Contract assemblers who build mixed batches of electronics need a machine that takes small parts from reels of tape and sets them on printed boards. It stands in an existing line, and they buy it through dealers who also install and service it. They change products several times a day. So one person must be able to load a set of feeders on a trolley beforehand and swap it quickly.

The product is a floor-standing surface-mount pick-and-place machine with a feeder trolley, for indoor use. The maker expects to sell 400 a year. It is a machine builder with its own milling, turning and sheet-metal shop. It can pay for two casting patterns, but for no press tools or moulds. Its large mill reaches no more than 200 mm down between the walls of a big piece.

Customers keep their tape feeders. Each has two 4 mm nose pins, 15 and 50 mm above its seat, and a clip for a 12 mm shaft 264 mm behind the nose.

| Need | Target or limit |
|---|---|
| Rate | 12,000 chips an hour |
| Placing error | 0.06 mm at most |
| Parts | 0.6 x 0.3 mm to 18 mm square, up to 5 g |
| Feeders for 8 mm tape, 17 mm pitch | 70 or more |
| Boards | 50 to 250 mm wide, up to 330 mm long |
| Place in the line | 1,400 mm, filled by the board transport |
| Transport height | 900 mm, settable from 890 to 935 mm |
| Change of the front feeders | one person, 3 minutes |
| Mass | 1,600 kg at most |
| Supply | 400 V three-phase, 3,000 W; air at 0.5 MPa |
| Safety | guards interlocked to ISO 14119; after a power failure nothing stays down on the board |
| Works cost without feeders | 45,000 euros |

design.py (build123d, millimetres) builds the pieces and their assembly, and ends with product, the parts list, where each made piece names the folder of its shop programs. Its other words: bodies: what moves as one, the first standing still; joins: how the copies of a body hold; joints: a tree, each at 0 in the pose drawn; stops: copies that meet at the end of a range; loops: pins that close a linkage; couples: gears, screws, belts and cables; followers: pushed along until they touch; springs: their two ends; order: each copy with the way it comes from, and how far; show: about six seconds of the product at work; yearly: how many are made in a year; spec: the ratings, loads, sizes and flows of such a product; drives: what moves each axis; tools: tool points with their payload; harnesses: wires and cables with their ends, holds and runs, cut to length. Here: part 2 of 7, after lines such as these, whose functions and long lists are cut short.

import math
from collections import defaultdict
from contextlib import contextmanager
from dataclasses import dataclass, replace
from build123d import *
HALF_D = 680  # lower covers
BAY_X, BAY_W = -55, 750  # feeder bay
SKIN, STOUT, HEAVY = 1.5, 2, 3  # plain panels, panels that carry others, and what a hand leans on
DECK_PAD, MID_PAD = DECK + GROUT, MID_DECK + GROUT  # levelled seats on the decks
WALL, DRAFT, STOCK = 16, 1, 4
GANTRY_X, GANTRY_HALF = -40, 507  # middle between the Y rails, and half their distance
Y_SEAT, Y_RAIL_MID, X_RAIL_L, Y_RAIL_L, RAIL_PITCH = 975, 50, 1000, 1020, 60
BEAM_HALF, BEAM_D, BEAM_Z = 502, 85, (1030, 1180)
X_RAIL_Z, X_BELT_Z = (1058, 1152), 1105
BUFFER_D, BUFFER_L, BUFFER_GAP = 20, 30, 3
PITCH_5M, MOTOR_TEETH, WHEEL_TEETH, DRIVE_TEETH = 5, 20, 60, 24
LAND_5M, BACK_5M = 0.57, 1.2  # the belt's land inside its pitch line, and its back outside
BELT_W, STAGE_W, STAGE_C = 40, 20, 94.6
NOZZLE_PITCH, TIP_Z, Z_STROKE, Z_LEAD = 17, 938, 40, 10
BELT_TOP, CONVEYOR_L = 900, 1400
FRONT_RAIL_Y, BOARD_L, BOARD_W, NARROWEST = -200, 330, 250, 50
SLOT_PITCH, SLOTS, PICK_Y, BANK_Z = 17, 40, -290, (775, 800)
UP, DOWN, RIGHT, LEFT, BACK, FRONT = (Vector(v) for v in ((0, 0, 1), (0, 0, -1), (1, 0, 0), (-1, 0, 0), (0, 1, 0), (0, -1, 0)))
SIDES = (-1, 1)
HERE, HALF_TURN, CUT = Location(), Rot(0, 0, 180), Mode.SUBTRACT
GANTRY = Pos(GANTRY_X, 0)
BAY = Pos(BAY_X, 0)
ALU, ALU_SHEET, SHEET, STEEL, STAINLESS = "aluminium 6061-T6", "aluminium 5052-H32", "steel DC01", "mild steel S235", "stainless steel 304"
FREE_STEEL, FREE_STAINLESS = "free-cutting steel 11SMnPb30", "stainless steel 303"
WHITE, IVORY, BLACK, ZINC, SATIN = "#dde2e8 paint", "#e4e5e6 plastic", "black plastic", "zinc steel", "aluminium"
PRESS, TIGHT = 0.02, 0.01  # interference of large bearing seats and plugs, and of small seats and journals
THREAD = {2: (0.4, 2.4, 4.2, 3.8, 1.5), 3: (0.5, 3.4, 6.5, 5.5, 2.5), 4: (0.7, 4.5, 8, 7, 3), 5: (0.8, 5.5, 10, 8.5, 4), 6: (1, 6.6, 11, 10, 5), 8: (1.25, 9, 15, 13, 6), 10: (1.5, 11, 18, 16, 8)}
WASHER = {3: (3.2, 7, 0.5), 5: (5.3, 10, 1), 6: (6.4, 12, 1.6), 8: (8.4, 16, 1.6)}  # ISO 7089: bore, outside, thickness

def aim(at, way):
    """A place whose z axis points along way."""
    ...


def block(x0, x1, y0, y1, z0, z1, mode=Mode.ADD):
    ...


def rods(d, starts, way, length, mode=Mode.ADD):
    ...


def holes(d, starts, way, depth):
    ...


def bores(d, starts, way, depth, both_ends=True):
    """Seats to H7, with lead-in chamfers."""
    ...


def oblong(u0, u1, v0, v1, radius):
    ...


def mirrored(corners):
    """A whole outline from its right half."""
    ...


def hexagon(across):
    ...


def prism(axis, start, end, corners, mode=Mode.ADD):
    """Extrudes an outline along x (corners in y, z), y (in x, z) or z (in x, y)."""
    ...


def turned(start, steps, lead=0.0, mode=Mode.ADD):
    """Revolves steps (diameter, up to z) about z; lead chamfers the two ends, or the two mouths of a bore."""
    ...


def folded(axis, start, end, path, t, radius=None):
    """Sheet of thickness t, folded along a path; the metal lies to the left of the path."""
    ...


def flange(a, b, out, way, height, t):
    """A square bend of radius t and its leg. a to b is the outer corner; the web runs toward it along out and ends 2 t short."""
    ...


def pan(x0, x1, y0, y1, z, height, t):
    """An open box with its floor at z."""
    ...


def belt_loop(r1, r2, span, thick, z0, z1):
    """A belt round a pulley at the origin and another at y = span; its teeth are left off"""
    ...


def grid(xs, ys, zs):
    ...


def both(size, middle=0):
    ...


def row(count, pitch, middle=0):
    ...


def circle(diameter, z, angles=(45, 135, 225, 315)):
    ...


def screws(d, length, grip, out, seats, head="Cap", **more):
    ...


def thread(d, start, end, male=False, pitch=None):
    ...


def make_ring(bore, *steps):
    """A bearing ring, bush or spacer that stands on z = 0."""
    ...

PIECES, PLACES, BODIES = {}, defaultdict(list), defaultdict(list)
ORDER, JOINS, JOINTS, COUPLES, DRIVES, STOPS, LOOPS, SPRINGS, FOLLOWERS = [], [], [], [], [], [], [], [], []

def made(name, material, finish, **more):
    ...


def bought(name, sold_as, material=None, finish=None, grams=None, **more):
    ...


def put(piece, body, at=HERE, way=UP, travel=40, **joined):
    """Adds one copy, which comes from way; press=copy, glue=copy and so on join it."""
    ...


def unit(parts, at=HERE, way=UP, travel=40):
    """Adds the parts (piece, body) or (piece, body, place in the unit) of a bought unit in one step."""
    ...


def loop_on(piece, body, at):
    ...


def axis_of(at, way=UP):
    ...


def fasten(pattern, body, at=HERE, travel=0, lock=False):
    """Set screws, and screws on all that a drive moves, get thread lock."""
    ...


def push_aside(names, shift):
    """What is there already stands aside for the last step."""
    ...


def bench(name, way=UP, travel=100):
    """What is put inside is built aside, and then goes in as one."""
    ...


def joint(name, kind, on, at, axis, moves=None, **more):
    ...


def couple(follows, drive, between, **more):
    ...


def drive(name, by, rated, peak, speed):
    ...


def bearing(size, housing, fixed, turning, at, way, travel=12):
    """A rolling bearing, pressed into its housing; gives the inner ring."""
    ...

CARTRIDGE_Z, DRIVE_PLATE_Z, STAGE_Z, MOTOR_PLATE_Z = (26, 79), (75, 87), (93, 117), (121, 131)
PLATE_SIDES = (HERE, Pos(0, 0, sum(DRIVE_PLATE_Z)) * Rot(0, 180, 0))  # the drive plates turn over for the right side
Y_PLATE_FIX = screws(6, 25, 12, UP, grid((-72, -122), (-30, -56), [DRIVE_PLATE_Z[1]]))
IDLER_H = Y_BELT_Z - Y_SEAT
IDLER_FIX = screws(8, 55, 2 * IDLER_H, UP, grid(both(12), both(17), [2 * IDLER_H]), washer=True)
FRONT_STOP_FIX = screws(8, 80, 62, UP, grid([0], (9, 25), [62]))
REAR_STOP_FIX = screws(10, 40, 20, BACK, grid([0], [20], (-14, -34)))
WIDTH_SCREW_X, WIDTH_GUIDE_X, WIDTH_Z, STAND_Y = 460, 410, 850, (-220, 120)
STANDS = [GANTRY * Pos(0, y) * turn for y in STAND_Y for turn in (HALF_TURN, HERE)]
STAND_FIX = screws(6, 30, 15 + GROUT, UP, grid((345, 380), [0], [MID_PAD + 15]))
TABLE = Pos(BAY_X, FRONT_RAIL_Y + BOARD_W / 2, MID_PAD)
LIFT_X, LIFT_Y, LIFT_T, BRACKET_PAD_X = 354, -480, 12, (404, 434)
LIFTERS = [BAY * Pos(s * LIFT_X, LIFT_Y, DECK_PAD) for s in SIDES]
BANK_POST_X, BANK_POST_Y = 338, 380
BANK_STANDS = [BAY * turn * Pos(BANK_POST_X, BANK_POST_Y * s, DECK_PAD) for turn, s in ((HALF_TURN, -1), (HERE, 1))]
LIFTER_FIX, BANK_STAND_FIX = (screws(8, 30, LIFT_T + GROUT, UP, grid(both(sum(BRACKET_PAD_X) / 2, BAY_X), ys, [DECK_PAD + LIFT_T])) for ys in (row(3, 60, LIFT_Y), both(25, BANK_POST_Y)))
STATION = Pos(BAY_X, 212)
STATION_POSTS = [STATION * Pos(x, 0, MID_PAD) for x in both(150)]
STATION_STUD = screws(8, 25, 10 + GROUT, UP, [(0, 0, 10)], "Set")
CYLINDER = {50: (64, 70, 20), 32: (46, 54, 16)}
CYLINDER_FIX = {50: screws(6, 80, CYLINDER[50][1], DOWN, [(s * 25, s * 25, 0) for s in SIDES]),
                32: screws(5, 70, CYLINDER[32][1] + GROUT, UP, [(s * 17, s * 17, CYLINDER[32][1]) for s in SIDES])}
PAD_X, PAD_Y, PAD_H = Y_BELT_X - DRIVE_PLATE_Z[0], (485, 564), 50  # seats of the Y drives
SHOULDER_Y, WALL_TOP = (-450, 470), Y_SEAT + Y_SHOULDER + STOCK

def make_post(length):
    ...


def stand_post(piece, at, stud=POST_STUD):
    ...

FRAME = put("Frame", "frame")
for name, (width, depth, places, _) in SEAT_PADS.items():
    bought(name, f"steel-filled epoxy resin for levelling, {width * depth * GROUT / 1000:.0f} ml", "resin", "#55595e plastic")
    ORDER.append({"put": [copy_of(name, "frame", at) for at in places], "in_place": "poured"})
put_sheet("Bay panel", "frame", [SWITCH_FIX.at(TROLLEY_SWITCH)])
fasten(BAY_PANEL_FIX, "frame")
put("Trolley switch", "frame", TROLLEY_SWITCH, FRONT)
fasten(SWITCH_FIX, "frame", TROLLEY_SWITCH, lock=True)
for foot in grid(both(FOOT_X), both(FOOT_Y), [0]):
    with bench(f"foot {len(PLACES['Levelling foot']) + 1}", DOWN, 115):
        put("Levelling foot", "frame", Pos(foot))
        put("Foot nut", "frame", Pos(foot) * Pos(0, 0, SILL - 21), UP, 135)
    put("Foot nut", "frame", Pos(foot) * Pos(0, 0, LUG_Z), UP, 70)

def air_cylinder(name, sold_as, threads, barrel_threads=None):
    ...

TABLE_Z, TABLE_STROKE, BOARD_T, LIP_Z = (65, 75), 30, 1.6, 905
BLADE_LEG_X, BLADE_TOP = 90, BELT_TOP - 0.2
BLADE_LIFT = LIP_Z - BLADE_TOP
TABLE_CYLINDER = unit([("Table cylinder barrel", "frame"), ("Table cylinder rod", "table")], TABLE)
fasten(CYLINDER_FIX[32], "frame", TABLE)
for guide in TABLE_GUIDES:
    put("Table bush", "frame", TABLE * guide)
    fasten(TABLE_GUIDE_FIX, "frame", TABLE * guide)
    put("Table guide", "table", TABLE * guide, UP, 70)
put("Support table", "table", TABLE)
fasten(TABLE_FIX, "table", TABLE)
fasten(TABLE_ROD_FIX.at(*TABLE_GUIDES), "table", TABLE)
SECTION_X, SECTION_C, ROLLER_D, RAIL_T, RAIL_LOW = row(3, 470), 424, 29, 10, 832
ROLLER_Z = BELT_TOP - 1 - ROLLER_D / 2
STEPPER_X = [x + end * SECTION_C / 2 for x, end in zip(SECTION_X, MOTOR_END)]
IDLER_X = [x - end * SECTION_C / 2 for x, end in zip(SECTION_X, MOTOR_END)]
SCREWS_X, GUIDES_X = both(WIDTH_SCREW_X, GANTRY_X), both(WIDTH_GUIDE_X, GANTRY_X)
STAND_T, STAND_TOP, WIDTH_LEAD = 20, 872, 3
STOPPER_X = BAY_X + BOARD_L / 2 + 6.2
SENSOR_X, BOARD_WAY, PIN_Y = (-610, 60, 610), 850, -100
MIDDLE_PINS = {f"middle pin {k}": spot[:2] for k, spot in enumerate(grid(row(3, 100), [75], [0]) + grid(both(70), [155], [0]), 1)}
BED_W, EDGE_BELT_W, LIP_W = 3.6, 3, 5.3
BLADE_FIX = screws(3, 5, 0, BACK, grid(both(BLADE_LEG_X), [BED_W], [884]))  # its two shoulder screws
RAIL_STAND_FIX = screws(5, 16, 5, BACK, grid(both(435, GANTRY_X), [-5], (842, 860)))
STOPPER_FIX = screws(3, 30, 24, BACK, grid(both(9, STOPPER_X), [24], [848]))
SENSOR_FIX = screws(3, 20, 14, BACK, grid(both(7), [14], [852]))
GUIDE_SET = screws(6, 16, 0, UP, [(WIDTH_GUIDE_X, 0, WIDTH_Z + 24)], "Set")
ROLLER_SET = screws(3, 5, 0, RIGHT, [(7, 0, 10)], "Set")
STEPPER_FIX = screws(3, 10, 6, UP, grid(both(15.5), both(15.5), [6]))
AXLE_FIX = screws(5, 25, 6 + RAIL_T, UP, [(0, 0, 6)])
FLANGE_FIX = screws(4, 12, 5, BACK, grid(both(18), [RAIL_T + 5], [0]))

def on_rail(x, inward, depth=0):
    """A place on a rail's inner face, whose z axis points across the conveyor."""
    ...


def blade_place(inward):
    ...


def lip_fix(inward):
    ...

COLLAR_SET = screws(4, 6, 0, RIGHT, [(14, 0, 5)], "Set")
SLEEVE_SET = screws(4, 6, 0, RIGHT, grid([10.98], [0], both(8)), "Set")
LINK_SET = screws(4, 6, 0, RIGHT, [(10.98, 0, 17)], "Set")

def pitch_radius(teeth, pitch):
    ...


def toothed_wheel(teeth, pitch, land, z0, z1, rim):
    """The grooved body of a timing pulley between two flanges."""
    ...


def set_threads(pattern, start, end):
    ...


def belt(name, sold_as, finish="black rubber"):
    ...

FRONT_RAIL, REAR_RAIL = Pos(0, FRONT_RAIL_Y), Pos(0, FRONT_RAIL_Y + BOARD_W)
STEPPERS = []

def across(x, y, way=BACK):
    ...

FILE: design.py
def build_rail(piece, body, at, inward):
    put(piece, body, at)
    way = BACK * inward
    for section, x, driven, idle in zip(("entry", "centre", "exit"), SECTION_X, STEPPER_X, IDLER_X):
        name = f"{section} belt {'front' if inward > 0 else 'rear'}"
        seat, hub, axle = at * on_rail(driven, inward, RAIL_T), at * on_rail(driven, inward), at * on_rail(idle, inward)
        motor = unit([("Stepper case", body), ("Stepper shaft", name)], seat, -way)
        STEPPERS.append((motor[0], seat))
        fasten(STEPPER_FIX, body, seat, lock=True)
        roller = put("Drive roller", name, hub, way, 20)
        fasten(ROLLER_SET, name, hub)
        put("Axle shim", body, axle, way, 10)
        with bench(f"{name} idler", way, 20):
            idler = put("Idle roller", f"{name} idler", axle)
            bearing("625", idler, f"{name} idler", body, axle * Pos(0, 0, 1), -way)
        fasten(AXLE_FIX, body, axle, lock=True)
        put("Washer M5", body, axle * aim((0, 0, -RAIL_T), DOWN), -way, 12)
        put("Axle nut", body, axle * aim((0, 0, -RAIL_T - WASHER[5][2]), DOWN), -way, 12)
        loop = loop_on("Edge belt", body, at * Plane((x - SECTION_C / 2, inward * (0.5 + EDGE_BELT_W / 2), ROLLER_Z), x_dir=UP, z_dir=BACK).location)
        joint(name, "hinge", body, hub, BACK)
        joint(f"{name} idler", "hinge", body, axle, BACK)
        couple(f"{name} idler", name, [idler, roller], belt=loop)
        drive(name, motor, 0.2, 0.28, 1500)
    name, place = f"{'front' if inward > 0 else 'rear'} clamp", at * blade_place(inward)
    FOLLOWERS.append({"joint": name, "between": [put("Clamp blade", name, place, way), "Support table-1"], "toward": -1})
    for seat in BLADE_FIX.at(place).seats:
        put("Blade screw", body, seat, way, 10)
    joint(name, "slide", body, place * Pos(0, BED_W, BLADE_TOP), UP, range=[0, BLADE_LIFT])
    put("Rail lip", body, at * (HERE if inward > 0 else HALF_TURN))
    fasten(lip_fix(inward), body, at)


for x, at in zip(SCREWS_X, STANDS[:2]):
    stand = put("Conveyor stand", "frame", at)
    fasten(STAND_FIX, "frame", at)
    put("Screw bush", "frame", across(x, STAND_Y[0] + 12, FRONT), BACK, press=stand)
with bench("front rail", [[0, 80, 0], [CONVEYOR_L, 0, 0]]):
    build_rail("Front rail", "frame", FRONT_RAIL, 1)
    STOPPER_AT = FRONT_RAIL * Pos(STOPPER_X, 15, 847)
    STOPPER = unit([("Stopper cylinder barrel", "frame"), ("Stopper cylinder rod", "stopper", Pos(STOPPER_X, 15, 847))], FRONT_RAIL, BACK)
    fasten(STOPPER_FIX, "frame", FRONT_RAIL)
    put("Stopper finger", "stopper", STOPPER_AT * Pos(0, 0, 34))
    for x in SENSOR_X:
        put("Board sensor", "frame", FRONT_RAIL * Pos(x, 0), BACK)
        fasten(SENSOR_FIX, "frame", FRONT_RAIL * Pos(x, 0))
fasten(RAIL_STAND_FIX, "frame", FRONT_RAIL)
with bench("rear rail", RIGHT, CONVEYOR_L):
    build_rail("Rear rail", "rail width", REAR_RAIL, -1)
    for piece, places in (("Width nut", SCREWS_X), ("Guide bush", GUIDES_X)):
        for x in places:
            put(piece, "rail width", REAR_RAIL * Pos(x, 0, WIDTH_Z), BACK)
            fasten(FLANGE_FIX, "rail width", REAR_RAIL * Pos(x, 0, WIDTH_Z))
for x, guide_x, at, name in zip(SCREWS_X, GUIDES_X, STANDS[2:], ("left width screw", "width crank")):
    put("Width screw", name, across(x, 0), BACK, 380)
    with bench(f"stand of the {name}", BACK, 50):
        put("Screw bush", "frame", across(x, STAND_Y[1] - 12), FRONT, press=put("Conveyor stand", "frame", at))
    fasten(STAND_FIX, "frame", at)
    collars = [across(guide_x, y) for y in (FRONT_RAIL_Y + NARROWEST - 10, FRONT_RAIL_Y + BOARD_W + 35)]
    for collar in collars:
        put("Stop collar", "frame", collar)
    put("Width guide", "frame", across(guide_x, STAND_Y[0] - STAND_T / 2), BACK, 370)
    fasten(COLLAR_SET.at(*collars), "frame")
    put("Link sprocket", name, across(x, STAND_Y[1] + 12), BACK)
    fasten(LINK_SET, name, across(x, STAND_Y[1] + 12))
fasten(GUIDE_SET.at(*STANDS), "frame")
loop_on("Link chain", "frame", across(SCREWS_X[0], STAND_Y[1] + 12))
CRANK = across(SCREWS_X[1], STAND_Y[0] - 30, FRONT)
put("Crank sleeve", "width crank", CRANK, FRONT)
put("Crank shaft", "width crank", CRANK, FRONT)
fasten(SLEEVE_SET, "width crank", CRANK)
CRANK_TURNS = 360 * (BOARD_W - NARROWEST) / WIDTH_LEAD
joint("width crank", "hinge", "frame", CRANK, BACK, range=[0, CRANK_TURNS], after={"board": BOARD_WAY} | {name: way for name, (_, way) in MIDDLE_PINS.items()})
joint("left width screw", "hinge", "frame", across(SCREWS_X[0], 0), BACK)
joint("rail width", "slide", "frame", across(GUIDES_X[1], 0), BACK, range=[NARROWEST - BOARD_W, 0])
couple("left width screw", "width crank", ["Link sprocket-1", "Link sprocket-2"], belt="Link chain-1")
couple("rail width", "width crank", ["Width nut-2", "Width screw-2"], ratio=-WIDTH_LEAD / 360, unit=True)
joint("stopper", "slide", "frame", STOPPER_AT, UP, range=[-10, 0])
drive("stopper", STOPPER, 40, 50, 100)
for spot in grid(row(4, 85), [PIN_Y], [TABLE_Z[1]]):
    put("Support pin", "table", TABLE * Pos(spot), [[0, 0, 3], [0, 90, 0], [0, 0, 250]], magnet="Support table-1")
for name, (x, way) in MIDDLE_PINS.items():
    at = TABLE * Pos(x, PIN_Y + way, TABLE_Z[1])
    put("Support pin", name, at, UP, 120)
    joint(name, "slide", "table", at, FRONT, range=[0, way], loose=True)  # its magnet holds it anywhere on the table
WORK = Pos(BAY_X, FRONT_RAIL_Y + BOARD_W / 2, BELT_TOP)
put("Work board", "board", WORK, LEFT, BOARD_WAY)
joint("board", "slide", "front clamp", WORK, LEFT, range=[0, BOARD_WAY], loose=True)  # the belts carry it in and out by friction, and it rises with the blades


# ---------------------------------------------------------------- Nozzle changer, calibration block and reject box

STATION_Z, CHANGER_Z, SHUTTER_STROKE = (880, 886), 914, 6
SHUTTER_Z = CHANGER_Z - 9  # its cylinder's axis
POCKETS = grid(row(7, NOZZLE_PITCH, -60), both(10), [CHANGER_Z])
STATION_FIX = screws(8, 16, 6, UP, grid(both(150), [0], [STATION_Z[1]]))
CHANGER_FIX = screws(4, 12, 6, DOWN, grid(both(66, -60), [0], [STATION_Z[0]]))
SHUTTER_PINS = grid(both(66, -60), [0], [CHANGER_Z])
SHUTTER_CYLINDER_FIX = screws(3, 10, 6, DOWN, grid((40, 60), [0], [STATION_Z[0]]))
SHUTTER_FIX = screws(3, 6, 1.5, UP, [(19, 0, CHANGER_Z + 1.6)], "Button")
REJECT_FIX = screws(4, 8, 1, UP, grid([115], both(10), [STATION_Z[1] + 1]), "Button")


def make_station_plate():
    with BuildPart() as plate:
        prism("z", *STATION_Z, oblong(-165, 165, -26, 26, 6))
        for pattern in (STATION_FIX, CHANGER_FIX, SHUTTER_CYLINDER_FIX):
            pattern.clear()
        REJECT_FIX.tap(6)
    return plate.part


def make_station_post():
    return make_post(STATION_Z[0] - MID_PAD)


def make_nozzle_changer():
    with BuildPart() as changer:
        prism("z", STATION_Z[1], CHANGER_Z, oblong(-133, 13, -21, 21, 3))
        holes(12.5, POCKETS, DOWN, 2.2)
        holes(7, POCKETS, DOWN, CHANGER_Z - STATION_Z[1])
        CHANGER_FIX.tap()
        screws(3, 5, 0, UP, SHUTTER_PINS).tap()
    return changer.part


def make_changer_shutter():
    with BuildPart() as shutter:
        prism("z", CHANGER_Z + 0.1, CHANGER_Z + 1.6, oblong(-140, 24, -21, 21, 3))
        with BuildSketch(Plane.XY.offset(CHANGER_Z)):
            with Locations(*[(x - SHUTTER_STROKE, y) for x, y, _ in POCKETS]):
                Circle(6.3)
            with Locations(*[(-60 - SHUTTER_STROKE / 2, y) for y in both(10)]):
                SlotOverall(7 * NOZZLE_PITCH - 2, 7)
            with Locations(*[(x - SHUTTER_STROKE / 2, y) for x, y, _ in SHUTTER_PINS]):
                SlotCenterToCenter(SHUTTER_STROKE, 4.3)
        extrude(amount=3, mode=CUT)
        SHUTTER_FIX.clear()
    return shutter.part


def make_shutter_screw():
    with BuildPart() as screw:
        turned(-5, [(3, 0), (4, 1.8), (7, 4)])
        prism("z", 2.5, 4, hexagon(2), CUT)
    return screw.part


def make_shutter_barrel():
    with BuildPart() as barrel:
        block(32, 68, -9, 9, STATION_Z[1], CHANGER_Z - 1)
        holes(4.1, [(32, 0, SHUTTER_Z)], RIGHT, 32)
        SHUTTER_CYLINDER_FIX.tap(6)
    return barrel.part


def make_shutter_rod():
    with BuildPart() as rod:
        block(15, 23, -6, 6, SHUTTER_Z - 6, CHANGER_Z + 0.1)
        rods(4, [(23, 0, SHUTTER_Z)], RIGHT, 30)
        SHUTTER_FIX.tap(6)
    return rod.part


def make_calibration_block():
    with BuildPart() as gauge:
        block(74, 92, -9, 9, STATION_Z[1], LIP_Z)
        holes(1, [(83, 0, LIP_Z)], DOWN, 2)
    return gauge.part


def make_reject_box():
    with BuildPart() as box:
        pan(96, 136, -25, 25, STATION_Z[1], 16, 1)
        REJECT_FIX.clear()
    return box.part


made("Station post", FREE_STEEL, ZINC)
made("Station plate", ALU, SATIN)
made("Nozzle changer", ALU, "black anodised aluminium")
made("Changer shutter", STAINLESS, "stainless steel")
made("Reject box", STAINLESS, "stainless steel")
bought("Shutter screw", "shoulder screw 4 x 1.8, M3", "steel", "bright steel", threads=[thread(3, (0, 0, 0), (0, 0, -5), True)])
bought("Calibration block", "ceramic calibration block 18 x 18", "ceramic", "white plastic")
air_cylinder("Shutter cylinder", "air cylinder 10 x 6, spring return, with end plate and position switch", SHUTTER_FIX.threads(6), SHUTTER_CYLINDER_FIX.threads(6))
for at in STATION_POSTS:
    stand_post("Station post", at, STATION_STUD)
with bench("station"):
    put("Station plate", "frame", STATION)
    put("Nozzle changer", "frame", STATION)
    fasten(CHANGER_FIX, "frame", STATION)
    SHUTTER = unit([("Shutter cylinder barrel", "frame"), ("Shutter cylinder rod", "shutter")], STATION)
    fasten(SHUTTER_CYLINDER_FIX, "frame", STATION)
    put("Changer shutter", "shutter", STATION)
    fasten(SHUTTER_FIX, "shutter", STATION)
    for spot in SHUTTER_PINS:
        put("Shutter screw", "frame", STATION * Pos(spot))
    put("Calibration block", "frame", STATION, glue="Station plate-1")
    put("Reject box", "frame", STATION)
    fasten(REJECT_FIX, "frame", STATION)
fasten(STATION_FIX, "frame", STATION)
joint("shutter", "slide", "frame", STATION * Pos(40, 0, SHUTTER_Z), RIGHT, range=[0, SHUTTER_STROKE])
drive("shutter", SHUTTER, 28, 35, 100)


# ---------------------------------------------------------------- Feeder banks

SLOT_X = row(SLOTS, SLOT_PITCH)
BANK_HALF, BANK_Y, EAR_W, LOCK_Y, LOCK_Z = 366, (-520, -276), 18, -540, 787
NOSE_PIN_Z, STRIKER_Y, BANK_DROP = (815, 850), -470, 15
# A bank's centre of mass lies at y = -390 when empty and -520 when full: between rests and props, and between the lift beams' guides
LEG_X, REST_Y, PROP_Y, REST_D, LEAD_IN = 270, -320, -585, 25, 20
OUTRIGGER_T, LIFT_STROKE, LIFT_GUIDE_L = 10, 35, 120
# From the lift cylinder's axis, on its bracket's seat
LIFT_GUIDE_Y, LOCATING_Y, DOCK_T, DOCK_POST_AT = (-70, 120), REST_Y - LIFT_Y, 10, (29, 95)
LIFT_BEAM_Z = [BANK_Z[0] - OUTRIGGER_T - DECK_PAD - depth for depth in (25, 0)]
LIFT_BUSHES = [aim((0, y, LIFT_T + 6), UP) * Rot(0, 180, 0) for y in LIFT_GUIDE_Y]
LIFT_BUSH_FIX = screws(4, 16, 6, DOWN, grid([0], both(16), [0]))
LIFT_BEAM_FIX = screws(8, 25, 15, UP, [(0, 0, LIFT_BEAM_Z[0] + 15)])
DOCK_SPOTS = grid([-46], (-10, 125), [-DOCK_T])
DOCK_POST_FIX = screws(8, 25, LIFT_T, DOWN, [(0, 0, -LIFT_T)])
BANK_STOP_Z = BANK_Z[1] + 0.5
BANK_STOP_FIX = screws(8, 20, DOCK_T, UP, [(0, 0, DOCK_T)])
FIXING_HALF, FIXING_Y, FIXING_TOP, DUCT = BANK_HALF - LEAD_IN, BANK_Y[1] + 10, BANK_Z[0] + 90, 15
FIXING_FIX = screws(6, 25, 10, BACK, grid(row(4, 220), [FIXING_Y], [LOCK_Z]), "Sunk")
DUCT_FIX = screws(5, 25, DUCT + SKIN, BACK, [(s * x, FIXING_Y + DUCT + SKIN, z) for s in SIDES for x, z in ((336, 832), (280, 787))], "Button")
WAY_HALF, WAY_Z, WAY_END = 222, (722.5, 742.5), -HALF_D - 10  # the rear bank's duct for spent tape, between the cables and the strikers
STRIKER_FIX = screws(5, 40, 30, DOWN, grid(both(323), [STRIKER_Y + 9], [BANK_Z[0] - 30]))
REAR_BANK_FIX = screws(8, 25, 15, UP, grid(both(BANK_POST_X), both(25, -BANK_POST_Y), [BANK_Z[0] + 15]))
UNDER_X, UNDER_Y = [s * x for s in SIDES for x in (262, 322)], -501
OUTRIGGER_FIX = screws(6, 25, OUTRIGGER_T, DOWN, grid(UNDER_X, [UNDER_Y], [BANK_Z[0] - OUTRIGGER_T]))
LID_FIX = screws(6, 12, STOUT, DOWN, grid(UNDER_X, [UNDER_Y], [BANK_Z[0] - STOUT]))
LOCK_SET = screws(6, 8, 0, UP, grid(both(BANK_HALF - EAR_W / 2), [LOCK_Y], [LOCK_Z + 14]), "Set")


def cheek_fix(side):
    return screws(5, 12, STOUT, RIGHT * side, grid([side * (BANK_HALF + STOUT)], (-510, -430), [LOCK_Z]), "Button")


def make_feeder_bank():
    ear = [(BANK_HALF - EAR_W, BANK_Y[0], 6.5), (BANK_HALF - EAR_W, LOCK_Y - 14, 3), (BANK_HALF, LOCK_Y - 14, 3)]
    with BuildPart() as bank:
        prism("z", *BANK_Z, mirrored([*ear, (BANK_HALF, BANK_Y[1] - 1.5 * LEAD_IN, 10), (FIXING_HALF, BANK_Y[1])]))
        holes(7, grid(SLOT_X, [STRIKER_Y], [BANK_Z[0]]), UP, 25)
        bores(12, [(LIFT_X, REST_Y, BANK_Z[0])], UP, 25, False)  # a hole for one locating pin, and a slot for the other
        with BuildSketch(Plane.XY.offset(BANK_Z[0])):
            with Locations((-LIFT_X, REST_Y)):
                SlotCenterToCenter(3, 12)
        extrude(amount=25, mode=CUT)
        holes(18, grid(both(LEG_X), [REST_Y], [BANK_Z[0]]), UP, 25)
        holes(12, [(-BANK_HALF, LOCK_Y, LOCK_Z)], RIGHT, 2 * BANK_HALF)
        LOCK_SET.tap(10)
        REAR_BANK_FIX.clear(10)
        STRIKER_FIX.tap(25)
        for pattern in (FIXING_FIX, OUTRIGGER_FIX, SHAFT_STAY_FIX, *map(cheek_fix, SIDES)):
            pattern.tap()
    return bank.part


def make_outrigger():
    """Carries the bank's front on the trolley's prop or on the lift beam."""
    with BuildPart() as outrigger:
        prism("z", *both(OUTRIGGER_T / 2), oblong(LEG_X - 20, BANK_HALF, PROP_Y - 17, UNDER_Y + 13, 6))
        holes(THREAD[6][1], grid(UNDER_X[2:], [UNDER_Y], [-OUTRIGGER_T / 2]), UP, OUTRIGGER_T)
    return outrigger.part


# Stays carry the lock shaft after every eighth slot, in the gap between two feeders
STAY_X, STAY_W = row(4, 8 * SLOT_PITCH), 6
STAY_FIX = screws(4, 16, 4, FRONT, grid(both(10), [BANK_Y[0] - 4], [LOCK_Z]))
SHAFT_STAY_FIX = STAY_FIX.at(*[Pos(x, 0) for x in STAY_X])


def make_shaft_stay():
    y = BANK_Y[0]
    with BuildPart() as stay:
        prism("z", BANK_Z[0] + 1, BANK_Z[1] - 1, mirrored([(STAY_W / 2, LOCK_Y - 11, 2), (STAY_W / 2, y - 4, 3.2), (16, y - 4), (16, y)]))
        holes(12.1, [(-STAY_W / 2, LOCK_Y, LOCK_Z)], RIGHT, STAY_W)
        STAY_FIX.clear()
    return stay.part


def make_fixing_plate():
    with BuildPart() as plate:
        block(*both(FIXING_HALF), BANK_Y[1], FIXING_Y, BANK_Z[0], FIXING_TOP)
        holes(4, grid(SLOT_X, [BANK_Y[1]], NOSE_PIN_Z), BACK, 10)
        FIXING_FIX.clear()
        DUCT_FIX.tap(10)
    return plate.part


def make_tape_deflector():
    """Spaces the tape guide, and leads the outer feeders' spent tape in between the trolley's arms."""
    low = BANK_Z[0] - 5
    with BuildPart() as deflector:
        prism("y", *both(DUCT / 2), [(214, low, 2), (FIXING_HALF, low, 3), (FIXING_HALF, FIXING_TOP, 2), (FIXING_HALF - 8, FIXING_TOP, 2)])
        holes(THREAD[DUCT_FIX.d][1], [(seat.position.X, -DUCT / 2, seat.position.Z) for seat in DUCT_FIX.seats[2:]], BACK, DUCT)
    return deflector.part


def make_tape_guide():
    """Turns the spent tape down behind the fixing plate."""
    y = FIXING_Y + DUCT + SKIN
    with BuildPart() as guide:
        folded("x", *both(FIXING_HALF), [(y, BANK_Z[0] - 5), (y, BELT_TOP - 10), (y - 18, BELT_TOP + 8)], SKIN)
        DUCT_FIX.clear()
    return guide.part


def make_tape_duct():
    """The rear bank's tape guide, which goes on over the electrics and out through the rear guard."""
    y, floor = FIXING_Y + DUCT + SKIN, WAY_Z[0] - SKIN
    with BuildPart() as duct:
        add(make_tape_guide())
        folded("x", *both(WAY_HALF), [(WAY_END, floor), (y - 42, floor), (y, floor + 42), (y, BANK_Z[0] - 5)], SKIN)
    return duct.part


def make_tape_duct_lid():
    """Its front edge lies under the fixing plate, so that a tape's curled end finds no step."""
    y, low = BANK_Y[1] + 4, WAY_Z[1]
    with BuildPart() as lid:
        folded("x", *both(WAY_HALF - 2 * SKIN), [(WAY_END, low), (y - 30, low), (y, low + 30)], SKIN)
        for s in SIDES:
            flange((s * WAY_HALF, WAY_END, low + SKIN), (s * WAY_HALF, y - 36, low + SKIN), RIGHT * s, DOWN, low + SKIN - WAY_Z[0], SKIN)
    return lid.part


def make_lock_shaft():
    with BuildPart() as shaft:
        turned(-BANK_HALF + 1, [(12, BANK_HALF - 1)])  # ground bar, h6
    return shaft.part


def make_striker_row():
    with BuildPart() as strikers:
        block(-340, 340, *both(15, STRIKER_Y), BANK_Z[0] - 30, BANK_Z[0])
        rods(5, grid(SLOT_X, [STRIKER_Y], [BANK_Z[0]]), UP, 24)
        STRIKER_FIX.cut(6.6, 0, -STRIKER_FIX.grip)
    return strikers.part


def make_bank_bracket():
    with BuildPart() as bracket:
        prism("z", 0, LIFT_T, oblong(-20, BRACKET_PAD_X[1] - BANK_POST_X, -42, 42, 6))
        BANK_STAND_FIX.at(BANK_STANDS[1].inverse()).clear()
        holes(8, grid([0], both(25), [0]), UP, LIFT_T)
    return bracket.part


def make_lifter_bracket():
    """It is turned over for the left side."""
    with BuildPart() as bracket:
        prism("z", 0, LIFT_T, oblong(-60, BRACKET_PAD_X[1] - LIFT_X, -95, 147, 6))
        LIFTER_FIX.at(LIFTERS[1].inverse()).clear()
        holes(24, [(0, 0, 0)], UP, LIFT_T)
        CYLINDER_FIX[50].at(HERE, Rot(0, 0, 90)).at(Pos(0, 0, -CYLINDER[50][1])).tap(LIFT_T)
        holes(21, grid([0], LIFT_GUIDE_Y, [0]), UP, LIFT_T)
        LIFT_BUSH_FIX.at(*LIFT_BUSHES).tap(LIFT_T)
        holes(8, [(x, y, 0) for x, y, _ in DOCK_SPOTS], UP, LIFT_T)
        DOCK_POST_FIX.at(Pos(*DOCK_POST_AT, LIFT_T)).clear()
    return bracket.part


def make_lift_bush():
    with BuildPart() as bush:
        add(make_ring(12.06, (42, 6), (20.98, LIFT_BUSHES[0].position.Z + LIFT_GUIDE_L - LIFT_BEAM_Z[0])))
        LIFT_BUSH_FIX.clear()
    return bush.part


def make_lift_guide():
    """Its head meets the bush 5 mm before the cylinder's stroke ends, so the air holds the beam on two rigid seats."""
    with BuildPart() as guide:
        turned(-LIFT_GUIDE_L - 9, [(18, -LIFT_GUIDE_L), (11.98, 0), (10, 16)], 0.5)
        prism("z", -LIFT_GUIDE_L - 9, -LIFT_GUIDE_L - 4, hexagon(6), CUT)
    return guide.part


def make_lift_beam():
    low, high = LIFT_BEAM_Z
    with BuildPart() as beam:
        block(-10, 10, PROP_Y - 15 - LIFT_Y, LOCATING_Y + 15, low, high)
        LIFT_BEAM_FIX.clear(10)
        holes(10, grid([0], LIFT_GUIDE_Y, [low]), UP, high - low)
        holes(8, [(0, LOCATING_Y, low)], UP, high - low)
    return beam.part


def make_dock_guide():
    """The trolley's rest runs along its edge and stops in its hook."""
    edge, hook = LEG_X + REST_D / 2 + 0.5 - LIFT_X, LOCATING_Y + REST_D / 2 + 0.3
    with BuildPart() as guide:
        prism("z", -DOCK_T, 0, [(edge + LEAD_IN, -92, 5), (-35, -92, 5), (-35, hook + 22, 5), (edge - 25, hook + 22, 5), (edge - 25, hook, 3), (edge, hook, 3), (edge, -20, 20)])
        holes(THREAD[8][1], DOCK_SPOTS, UP, DOCK_T)
    return guide.part


def make_dock_post():
    return make_post(BANK_STOP_Z - DECK_PAD - LIFT_T)


def make_bank_stop():
    """Keeps the lifted bank on its pins if someone leans on the reels."""
    return make_ring(THREAD[8][1], (56, DOCK_T))


def make_bank_post():
    return make_post(BANK_Z[0] - DECK_PAD - LIFT_T)


# A beam of light from wall to wall, just over the tape covers, finds a feeder that has not seated
FEEDER_BEAM_Z = BELT_TOP + 7
FEEDER_BEAM_HALF = GANTRY_HALF - 24 - (WALL_TOP - FEEDER_BEAM_Z) * math.tan(math.radians(DRAFT))
FEEDER_SENSORS = [GANTRY * Plane((s * FEEDER_BEAM_HALF, -340, FEEDER_BEAM_Z), x_dir=FRONT * s, z_dir=LEFT * s).location * Rot(-DRAFT, 0, 0) for s in SIDES]
FEEDER_SENSOR_FIX = screws(3, 20, 12, UP, grid(both(7), [-12], [12]))


def make_feeder_sensor():
    with BuildPart() as sensor:
        block(-11, 11, -20, 6, 0, FEEDER_SENSOR_FIX.grip)
        turned(FEEDER_SENSOR_FIX.grip, [(6, 13)])
        FEEDER_SENSOR_FIX.clear()
    return sensor.part


def make_locating_pin():
    with BuildPart() as pin:
        turned(-22, [(8, -13), (6.2, -10), (20, 0), (11.95, 8)])
        chamfer(pin.edges().group_by(Axis.Z)[0], 1)
        chamfer(pin.edges().group_by(Axis.Z)[-1], 2.5)
    return pin.part


made("Feeder bank", ALU, SATIN)
made("Fixing plate", STEEL, ZINC)
made("Lock shaft", "hardened shaft steel", "ground steel")
for name in ("Tape guide", "Tape duct", "Tape duct lid"):
    made(name, STAINLESS, "stainless steel")
made("Tape deflector", "acetal (POM)", BLACK)
made("Shaft stay", ALU, SATIN)
for name in ("Bank bracket", "Lifter bracket", "Lift beam", "Outrigger", "Dock guide", "Bank stop"):
    made(name, STEEL, ZINC)
for name in ("Bank post", "Dock post", "Bank rest", "Bank prop"):
    made(name, FREE_STEEL, ZINC)
made("Locating pin", FREE_STAINLESS, "stainless steel", threads=[thread(8, (0, 0, -13), (0, 0, -22), True)])
LIFT_TOP = CYLINDER[50][1] + LIFT_BEAM_Z[0]
air_cylinder("Lift cylinder", "compact air cylinder 50 x 40 with position switch, spring return, inside thread M8", [thread(8, (0, 0, LIFT_TOP), (0, 0, LIFT_TOP - 14))])
bought("Lift bush", "flanged oil-free guide bush 12, long", "bronze", "bronze")
bought("Lift guide", "shoulder screw 12 x 120, M10, ISO 7379", "steel", "ground steel", threads=[thread(10, (0, 0, 0), (0, 0, 16), True)])
bought("Striker row", "manifold of 40 pin cylinders with 24 V valves, 17 pitch", "aluminium", SATIN)


def build_bank(body, at, ducted=False):
    put("Feeder bank", body, at)
    put("Fixing plate", body, at, axis_of(at, BACK))
    fasten(FIXING_FIX, body, at)
    put("Striker row", body, at, DOWN)
    fasten(STRIKER_FIX, body, at)
    for turn in (HERE, HALF_TURN):
        put("Tape deflector", body, at * Pos(0, FIXING_Y + DUCT / 2) * turn, axis_of(at, BACK))
    if ducted:
        with bench("tape duct", [list(DOWN * 6), list(axis_of(at, BACK) * 450)]):  # TIG stitches; the lid passes under the deflectors
            put("Tape duct lid", body, at, weld=put("Tape duct", body, at))
    else:
        put("Tape guide", body, at, axis_of(at, BACK))
    fasten(DUCT_FIX, body, at)
    for x in STAY_X:
        put("Shaft stay", body, at * Pos(x, 0), axis_of(at, FRONT))
    fasten(SHAFT_STAY_FIX, body, at)
    put("Lock shaft", body, at * aim((0, LOCK_Y, LOCK_Z), RIGHT), RIGHT, 2 * BANK_HALF)
    fasten(LOCK_SET, body, at)


for at in BANK_STANDS:
    put("Bank bracket", "frame", at)
fasten(BANK_STAND_FIX, "frame")
for at in BANK_STANDS:
    for y in both(25):
        stand_post("Bank post", at * Pos(0, y, LIFT_T))
with bench("rear bank", UP, 250):
    build_bank("frame", BAY * HALF_TURN, ducted=True)
fasten(REAR_BANK_FIX, "frame", BAY * HALF_TURN)

for s, name, at in zip(SIDES, ("left lifter", "right lifter"), LIFTERS):
    seat, post, left = at * Pos(0, 0, -CYLINDER[50][1]), at * Pos(s * DOCK_POST_AT[0], DOCK_POST_AT[1], LIFT_T), s < 0
    with bench(name, UP, 150):
        put("Lifter bracket", "frame", at * Pos(0, 0, LIFT_T * left) * Rot(0, 180 * left, 0))
        put("Dock guide", "frame", at * Pos(0, 0, -DOCK_T * left) * Rot(0, 180 * left, 0), DOWN)
        fasten(screws(8, 20, DOCK_T, DOWN, [(s * x, y, z) for x, y, z in DOCK_SPOTS]), "frame", at)
        for bush in LIFT_BUSHES:
            put("Lift bush", "frame", at * bush, UP, 70)
            fasten(LIFT_BUSH_FIX, "frame", at * bush)
        drive(name, unit([("Lift cylinder barrel", "frame"), ("Lift cylinder rod", name)], seat, DOWN, 80), 900, 960, 20)
        fasten(CYLINDER_FIX[50], "frame", seat)
        put("Lift beam", name, at)
        for y in LIFT_GUIDE_Y:
            put("Lift guide", name, at * Pos(0, y, LIFT_BEAM_Z[0]), DOWN, 140)
        fasten(LIFT_BEAM_FIX, name, at)
        put("Locating pin", name, at * Pos(0, LOCATING_Y, BANK_Z[0] - DECK_PAD))
        put("Dock post", "frame", post)
        fasten(DOCK_POST_FIX, "frame", post)
        put("Bank stop", "frame", post * Pos(0, 0, BANK_STOP_Z - post.position.Z))
        fasten(BANK_STOP_FIX, "frame", post * Pos(0, 0, BANK_STOP_Z - post.position.Z))
fasten(LIFTER_FIX, "frame")
bought("Feeder sensor", "through-beam photo sensor 24 V, sender or receiver", "ABS", BLACK)
joint("left lifter", "slide", "frame", LIFTERS[0], UP, range=[-LIFT_STROKE, 0])
joint("right lifter", "slide", "frame", LIFTERS[1], UP, range=[-LIFT_STROKE, 0], after={"left lifter": -LIFT_STROKE})


# ---------------------------------------------------------------- Belt drive, the same for X and Y

MOTOR_SEAT = Pos(0, STAGE_C, MOTOR_PLATE_Z[1])
SERVO = {"X": (60, 125, 50, 14), "Y": (80, 140, 70, 16), "Z": (40, 62, 30, 6), "Theta": (20, 40, 11, 3)}  # flange, length, pilot, shaft
SERVO_FIX = {"X": screws(5, 16, 7, UP, circle(70, 7)), "Y": screws(6, 16, 8, UP, circle(90, 8)), "Z": screws(3, 16, 10, UP, circle(46, 10, (45, 135, 225)), washer=True)}
CARTRIDGE_FIX = screws(4, 20, 12, UP, circle(49, DRIVE_PLATE_Z[1]))
POST_FIX = screws(5, 55, 44, UP, grid(both(43), both(48, STAGE_C), [MOTOR_PLATE_Z[1]]), washer=True)
KEY_Z, KEY_L, SHAFT_D = (0, 100), 22, 17
NEAR_W, FAR_W = 12, 14  # widths of the bearings at the pulley and at the wheel
PINION_L, PINION_KEY_Z = 34, 21


def pinion_set(axis):
    """In the hub, clear of the belt; it bears on the key."""
    return screws(4, 5, 0, RIGHT, [(SERVO[axis][3] / 2 + 7, 0, PINION_L - 5)], "Set")


def keyways(d, heights):
    """DIN 6885, toward +x."""
    with BuildSketch(Plane.YZ.offset(d / 2 - 3)) as slots:
        with Locations(*[(0, z) for z in heights]):
            SlotOverall(KEY_L, 5, rotation=90)
    extrude(slots.sketch, amount=4, mode=CUT)


def make_servo_shaft(axis):
    _, length, _, d = SERVO[axis]
    tip = MOTOR_PLATE_Z[1] - STAGE_Z[0]
    with BuildPart() as shaft:
        turned(-0.6 * length, [(d, tip)], 0.3)
        keyways(d, [tip - PINION_KEY_Z])
    return shaft.part


def make_servo_case(axis):
    size, length, pilot, shaft = SERVO[axis]
    half, grip, cut = size / 2, SERVO_FIX[axis].grip, size / 3
    with BuildPart() as case:
        prism("z", 0, grip, oblong(-half, half, -half, half, size / 15))
        prism("z", grip, length * 0.78, mirrored([(half - cut, -half), (half, cut - half), (half, half - cut), (half - cut, half)]))
        turned(length * 0.78, [(size * 0.9, length)], 1)  # encoder
        turned(-2.5, [(pilot - 0.04, 0)])
        holes(shaft + 0.2, [(0, 0, -2.5)], UP, length * 0.7)
        SERVO_FIX[axis].cut(max(THREAD[SERVO_FIX[axis].d][1], 4.5), 0, -grip)
    return case.part


def make_drive_cartridge():
    z0, z1 = CARTRIDGE_Z
    with BuildPart() as cartridge:
        turned(z0, [(58, DRIVE_PLATE_Z[0]), (39.96, z1)], 0.5)
        turned(z0, [(40 - PRESS, z0 + NEAR_W), (31, z1 - FAR_W), (35 - PRESS, z1)], 0.5, CUT)
        CARTRIDGE_FIX.tap()
    return cartridge.part


def make_drive_shaft():
    with BuildPart() as shaft:
        turned(-25, [(24, -22), (SHAFT_D + TIGHT, 114), (13.6, 118), (16, 128)], 1)
        keyways(SHAFT_D, KEY_Z)
    return shaft.part


def make_parallel_key():
    with BuildPart() as key:
        with BuildSketch(Plane.YZ):
            SlotOverall(KEY_L - 0.1, 4.98, rotation=90)
        extrude(amount=5)
    return key.part


def keyed_bore(z0, z1, d=SHAFT_D):
    holes(d + 0.02, [(0, 0, z0)], UP, z1 - z0)
    block(0, d / 2 + 2.3, -2.5, 2.5, z0, z1, CUT)


def make_drive_pulley():
    with BuildPart() as pulley:
        toothed_wheel(DRIVE_TEETH, PITCH_5M, LAND_5M, -22, 22, 3)
        turned(22, [(22.6, CARTRIDGE_Z[0])])
        keyed_bore(-22, CARTRIDGE_Z[0])
    return pulley.part


def make_idler_pulley():
    with BuildPart() as pulley:
        toothed_wheel(DRIVE_TEETH, PITCH_5M, LAND_5M, -22, 22, 3)
        turned(-22, [(28 - PRESS, -14), (24, 14), (28 - PRESS, 22)], mode=CUT)
    return pulley.part


def make_stage_wheel():
    with BuildPart() as wheel:
        toothed_wheel(WHEEL_TEETH, PITCH_5M, LAND_5M, *STAGE_Z, 3)
        turned(CARTRIDGE_Z[1], [(22.6, STAGE_Z[0])])
        keyed_bore(CARTRIDGE_Z[1], STAGE_Z[1])
    return wheel.part


def make_motor_pulley(axis):
    with BuildPart() as pulley:
        toothed_wheel(MOTOR_TEETH, PITCH_5M, LAND_5M, 0, 24, 3)
        turned(24, [(32, PINION_L)])
        keyed_bore(0, PINION_L, SERVO[axis][3])
        pinion_set(axis).cut(4, 3, -5)
    return pulley.part


def make_5m_belt(teeth, other, span, width):
    with BuildPart() as loop:
        belt_loop(pitch_radius(teeth, PITCH_5M) - LAND_5M, pitch_radius(other, PITCH_5M) - LAND_5M, span, LAND_5M + BACK_5M, *both(width / 2))
    return loop.part


def make_bearing_spacer():
    return make_ring(17.5, (22, CARTRIDGE_Z[1] - CARTRIDGE_Z[0] - NEAR_W - FAR_W))


def drive_plate(corners):
    prism("z", *DRIVE_PLATE_Z, corners)
    bores(40, [(0, 0, DRIVE_PLATE_Z[0])], UP, 12)
    CARTRIDGE_FIX.clear()
    POST_FIX.tap(12)


def make_x_drive_plate():
    with BuildPart() as plate:
        drive_plate([(-50, -31, 20), (32, -31, 10), (50, 5, 12), (106, 5, 6), (106, 74, 6), (50, 100, 12), (50, 149, 6), (-50, 149, 6)])
        X_PLATE_FIX.slots(RIGHT, 3)  # to tension the X belt to 600 N; each of its two pulleys pulls 570 N at most
    return plate.part


def make_y_drive_plate():
    """It overhangs its pad, and keeps the pulley square to the belt under both runs' pull."""
    with BuildPart() as plate:
        drive_plate([(-134, -67, 6), (-20, -67, 20), (50, -25, 20), (50, 149, 6), (-50, 149, 6), (-50, 55, 12), (-134, -5, 6)])
        Y_PLATE_FIX.clear()
    return plate.part


def make_motor_plate(axis):
    with BuildPart() as plate:
        prism("z", *MOTOR_PLATE_Z, oblong(-50, 50, *both(56, STAGE_C), 6))
        bores(SERVO[axis][2], [MOTOR_SEAT.position], DOWN, 10, False)
        SERVO_FIX[axis].at(MOTOR_SEAT).tap(10)
        POST_FIX.slots(BACK, 3)  # to tension the stage belt
    return plate.part


def make_x_motor_plate():
    return make_motor_plate("X")


def make_y_motor_plate():
    return make_motor_plate("Y")


def servo(axis, sold_as, grams, **more):
    bought(f"{axis} servo case", sold_as, "aluminium", "#1d1f22 paint", grams, **more)
    bought(f"{axis} servo shaft", sold_as, "steel", "bright steel")


servo("X", "AC servo motor 400 W, 200 V, 2.8 A, 1.3 N m, 3000 rpm, 60 flange, keyed shaft, with multi-turn absolute encoder", 1500)
servo("Y", "AC servo motor 750 W, 200 V, 4.4 A, 2.4 N m, 3000 rpm, 80 flange, keyed shaft, with multi-turn absolute encoder", 2900)
for axis, material, finish in (("X", ALU, SATIN), ("Y", STEEL, ZINC)):
    made(f"{axis} drive plate", material, finish)
    made(f"{axis} motor plate", ALU, SATIN)
    bought(f"{axis} motor pulley", f"timing pulley HTD 5M, 20 teeth, 20 mm belt, bore {SERVO[axis][3]}, keyway", "steel", "blackened steel", threads=set_threads(pinion_set(axis), -1, 4.5))
    belt(f"{axis} belt", f"timing belt HTD 5M, 40 wide, steel cords, for the {axis} axis")
made("Drive cartridge", ALU, SATIN)
made("Drive shaft", "alloy steel 42CrMo4", "blackened steel", threads=[thread(16, (0, 0, 118), (0, 0, 128), True, 1.5)])
made("Bearing spacer", FREE_STEEL, "blackened steel")
bought("Parallel key", "parallel key DIN 6885 A 5 x 5 x 22", "steel", "bright steel")
bought("Shaft nut, thread lock", "ISO4035 M16x1.5")
bought("Motor post", "spacer sleeve 10 x 5.3 x 34", "steel", ZINC)
bought("Drive pulley", "timing pulley HTD 5M, 24 teeth, 40 mm belt, bore 17, keyway", "aluminium", SATIN)
bought("Idler pulley", "idler pulley HTD 5M, 24 teeth, 40 mm belt, seats 28", "aluminium", SATIN)
bought("Stage wheel", "timing pulley HTD 5M, 60 teeth, 20 mm belt, bore 17, keyway", "aluminium", SATIN)
belt("Stage belt", "timing belt HTD 5M, 20 wide, endless, 400 long, 80 teeth")


def build_drive(axis, side, body, at):
    """Gives the belt pulley and the motor's two parts."""
    name = f"{axis} {('left', 'right')[side]}"
    wheel, rotor, out = f"{name} pulley", f"{name} motor", axis_of(at)
    cartridge = put("Drive cartridge", body, at)
    rings = [bearing("NUP203", cartridge, body, wheel, at * Pos(0, 0, CARTRIDGE_Z[0]), -out)]
    put("Bearing spacer", wheel, at * Pos(0, 0, CARTRIDGE_Z[0] + NEAR_W), out, 50)
    rings.append(bearing("3003", cartridge, body, wheel, at * Pos(0, 0, CARTRIDGE_Z[1] - FAR_W), out))
    put(f"{axis} drive plate", body, at * PLATE_SIDES[side], out)
    fasten(CARTRIDGE_FIX, body, at, lock=True)
    with bench(f"{name} shaft", -out, 110):
        shaft = put("Drive shaft", wheel, at)
        put("Parallel key", wheel, at * Pos(SHAFT_D / 2 - 3, 0, KEY_Z[0]), axis_of(at, RIGHT), 10)
        pulley = put("Drive pulley", wheel, at, out, 155)
    JOINS.extend([ring, shaft, "press"] for ring in rings)
    put("Parallel key", wheel, at * Pos(SHAFT_D / 2 - 3, 0, KEY_Z[1]), axis_of(at, RIGHT), 10)
    large = put("Stage wheel", wheel, at, out, 55)
    put("Shaft nut, thread lock", wheel, at * Pos(0, 0, STAGE_Z[1]), out, 15)
    for seat in POST_FIX.at(at).seats:
        put("Motor post", body, seat * Pos(0, 0, -POST_FIX.grip), out)
    pinion_at = at * Pos(0, STAGE_C, STAGE_Z[0])
    with bench(f"{name} motor", out, 60):
        motor = unit([(f"{axis} servo case", body), (f"{axis} servo shaft", rotor, Rot(180, 0, 0))], at * MOTOR_SEAT, out)
        put("Parallel key", rotor, pinion_at * Pos(SERVO[axis][3] / 2 - 3, 0, PINION_KEY_Z), axis_of(at, RIGHT), 10)
        small = put(f"{axis} motor pulley", rotor, pinion_at, -out)
        fasten(pinion_set(axis), rotor, pinion_at)
        put(f"{axis} motor plate", body, at, -out, 45)
        fasten(SERVO_FIX[axis], body, at * MOTOR_SEAT, lock=True)
    fasten(POST_FIX, body, at, lock=True)
    joint(wheel, "hinge", body, at, out)
    joint(rotor, "hinge", body, pinion_at, out)
    couple(rotor, wheel, [small, large], belt=loop_on("Stage belt", body, at * Pos(0, 0, sum(STAGE_Z) / 2)), ratio=WHEEL_TEETH / MOTOR_TEETH)
    return pulley, motor


# ---------------------------------------------------------------- Guides, idlers, stops and scales

# Profile rails by size: rail width and height, block top, block underside, block width and length, pitch of its holes
GUIDE = {25: (23, 22, 40, 5.5, 48, 84, 35), 15: (15, 15, 28, 4.3, 34, 61.4, 26), 5: (5, 4, 6, 1.5, 12, 19, 8)}
Y_BLOCK_FIX = screws(6, 16, 8.5, UP, grid(both(17.5), both(17.5), [48.5]))
X_BLOCK_FIX = screws(4, 12, 7.5, UP, grid(both(13), both(13), [35.5]))
X_RAILS = [Plane((0, 0, z), x_dir=RIGHT, z_dir=FRONT).location for z in X_RAIL_Z]
X_RAIL_FIX = screws(4, 20, 9.7, UP, grid(row(17, RAIL_PITCH), [0], [9.7]))
JACK_SCREW = screws(6, 65, 4, FRONT, [(0, -32, 7)])
Y_BUFFERS = screws(6, 10, 0, FRONT, grid(both(12), [0], [BEAM_Z[0] - 6 - Y_SEAT]))  # their studs
SCALE_L, MAGNET_L = 812, 10
LIMIT_MAGNETS = [Pos(x, 0) for x in both((SCALE_L + MAGNET_L) / 2)]  # they open the reader's limit switches 1 mm past the working range


def rail_section(size, length, play=0.0, mode=Mode.ADD):
    w, h = GUIDE[size][0] / 2 + play, GUIDE[size][1]
    waist = w - 0.14 * GUIDE[size][0] * (size > 5) - 0.25 * (size == 5)
    prism("x", *both(length / 2), mirrored([(w, 0), (w, 0.45 * h), (waist, 0.58 * h), (waist, 0.68 * h), (w, 0.8 * h), (w, h + play)]), mode)


def make_profile_rail(size, length, pattern):
    with BuildPart() as rail:
        rail_section(size, length)
        pattern.clear()
        pattern.cut(THREAD[pattern.d][3] * 1.07, 10, 0)
    return rail.part


def make_guide_block(size, pattern, depth):
    _, _, top, under, width, length, _ = GUIDE[size]
    with BuildPart() as carriage:
        block(*both(0.34 * length), *both(width / 2), under, top)
        block(*both(length / 2), *both(0.48 * width), under, 0.96 * top)  # end caps with wipers
        rail_section(size, length, 0.05, CUT)
        pattern.tap(depth)
    return carriage.part


def make_idler_block():
    """A fork that holds the idler's axle at both ends."""
    with BuildPart() as idler:
        prism("z", 0, IDLER_FIX.grip, [(-22, -28, 3), (8, -28, 8), (24, -50, 8), (80, -50, 10), (80, 16, 2), (72, 16, 2), (72, -25, 6.5), (24, -25, 6.5), (24, 28, 3), (-22, 28, 3)])
        IDLER_FIX.slots(BACK, 6)  # the jack screw slides the block, and tensions the belt to 1000 N, so that neither run goes slack at peak force
        holes(12, [(-22, 0, IDLER_H)], RIGHT, 102)
        JACK_SCREW.tap(14)
        JACK_SCREW.cut(THREAD[6][1], -JACK_SCREW.grip - 14, -JACK_SCREW.length)
    return idler.part


def make_front_y_stop():
    with BuildPart() as stop:
        block(-23, 23, 0, 36, 0, FRONT_STOP_FIX.grip)
        Y_BUFFERS.tap()
        FRONT_STOP_FIX.clear()
    return stop.part


def make_rear_y_stop():
    with BuildPart() as stop:
        prism("y", 0, REAR_STOP_FIX.grip, oblong(-23, 23, 2 - PAD_H, FRONT_STOP_FIX.grip, 3))
        Y_BUFFERS.tap(REAR_STOP_FIX.grip)
        REAR_STOP_FIX.clear()
    return stop.part


def make_buffer():
    with BuildPart() as buffer:
        turned(-10, [(6, 0), (BUFFER_D, BUFFER_L)], 0.5)
    return buffer.part


def make_scale_strip(length):
    with BuildPart() as strip:
        block(*both(length / 2), -5, 5, 0, 1.5)
    return strip.part


def fit_scale(body, at, way, host):
    tape, *_ = unit([("Scale tape", body), *[("Limit magnet", body, end) for end in LIMIT_MAGNETS]], at, way)
    JOINS.append([tape, host, "glue"])


def fit_y_stop(piece, at, pattern, way):
    with bench(f"{piece} {len(PLACES[piece]) + 1}", way):
        put(piece, "frame", at)
        for seat in Y_BUFFERS.at(at).seats:
            put("Buffer", "frame", seat, axis_of(seat), 12)
    fasten(pattern, "frame", at)


def fit_rail(axis, body, moving, at, blocks, pattern):
    """A rail with its blocks, which are slid along for the screws under them."""
    _, *names = unit([(f"{axis} rail", body), *[(f"{axis} block", moving, place) for place in blocks]], at, axis_of(at))
    for seat in pattern.seats:
        fasten(replace(pattern, seats=(seat,)), body, at)
        if any(abs(seat.position.X - place.position.X) < 50 for place in blocks):
            push_aside(names, axis_of(at, RIGHT) * 250)


def guide(name, size, length, load, pattern, depth):
    sold_as = f"profile rail and carriage {size}, standard, {length} long, {load} kN"
    bought(f"{name} rail", sold_as, "bearing steel", "ground steel")
    bought(f"{name} block", sold_as, "bearing steel", "ground steel", threads=pattern.threads(depth))


guide("Y", 25, Y_RAIL_L, 26.5, Y_BLOCK_FIX, 9)
guide("X", 15, X_RAIL_L, 11.4, X_BLOCK_FIX, 6)
made("Idler block", STEEL, "blackened steel")
for name in ("Front Y stop", "Rear Y stop", "X stop", "Beam foot", "Y belt clamp"):
    made(name, ALU, SATIN)
bought("Idler axle", "ISO2338 12x80")
bought("Idler spacer", "spacer ring 12 x 17 x 2", "steel", "bright steel")
bought("Idler sleeve", "spacer sleeve 12 x 17 x 28", "steel", "bright steel")
bought("Buffer", "urethane buffer 20 x 30, 90 Shore A, 20 J, with stud M6", "rubber", "#c9892b rubber", threads=[thread(6, (0, 0, 0), (0, 0, -10), True)])
bought("Scale tape", "magnetic scale tape of a linear encoder, 10 x 812, self-adhesive, with a limit magnet at each end", "stainless steel", "#4a4640 paint")
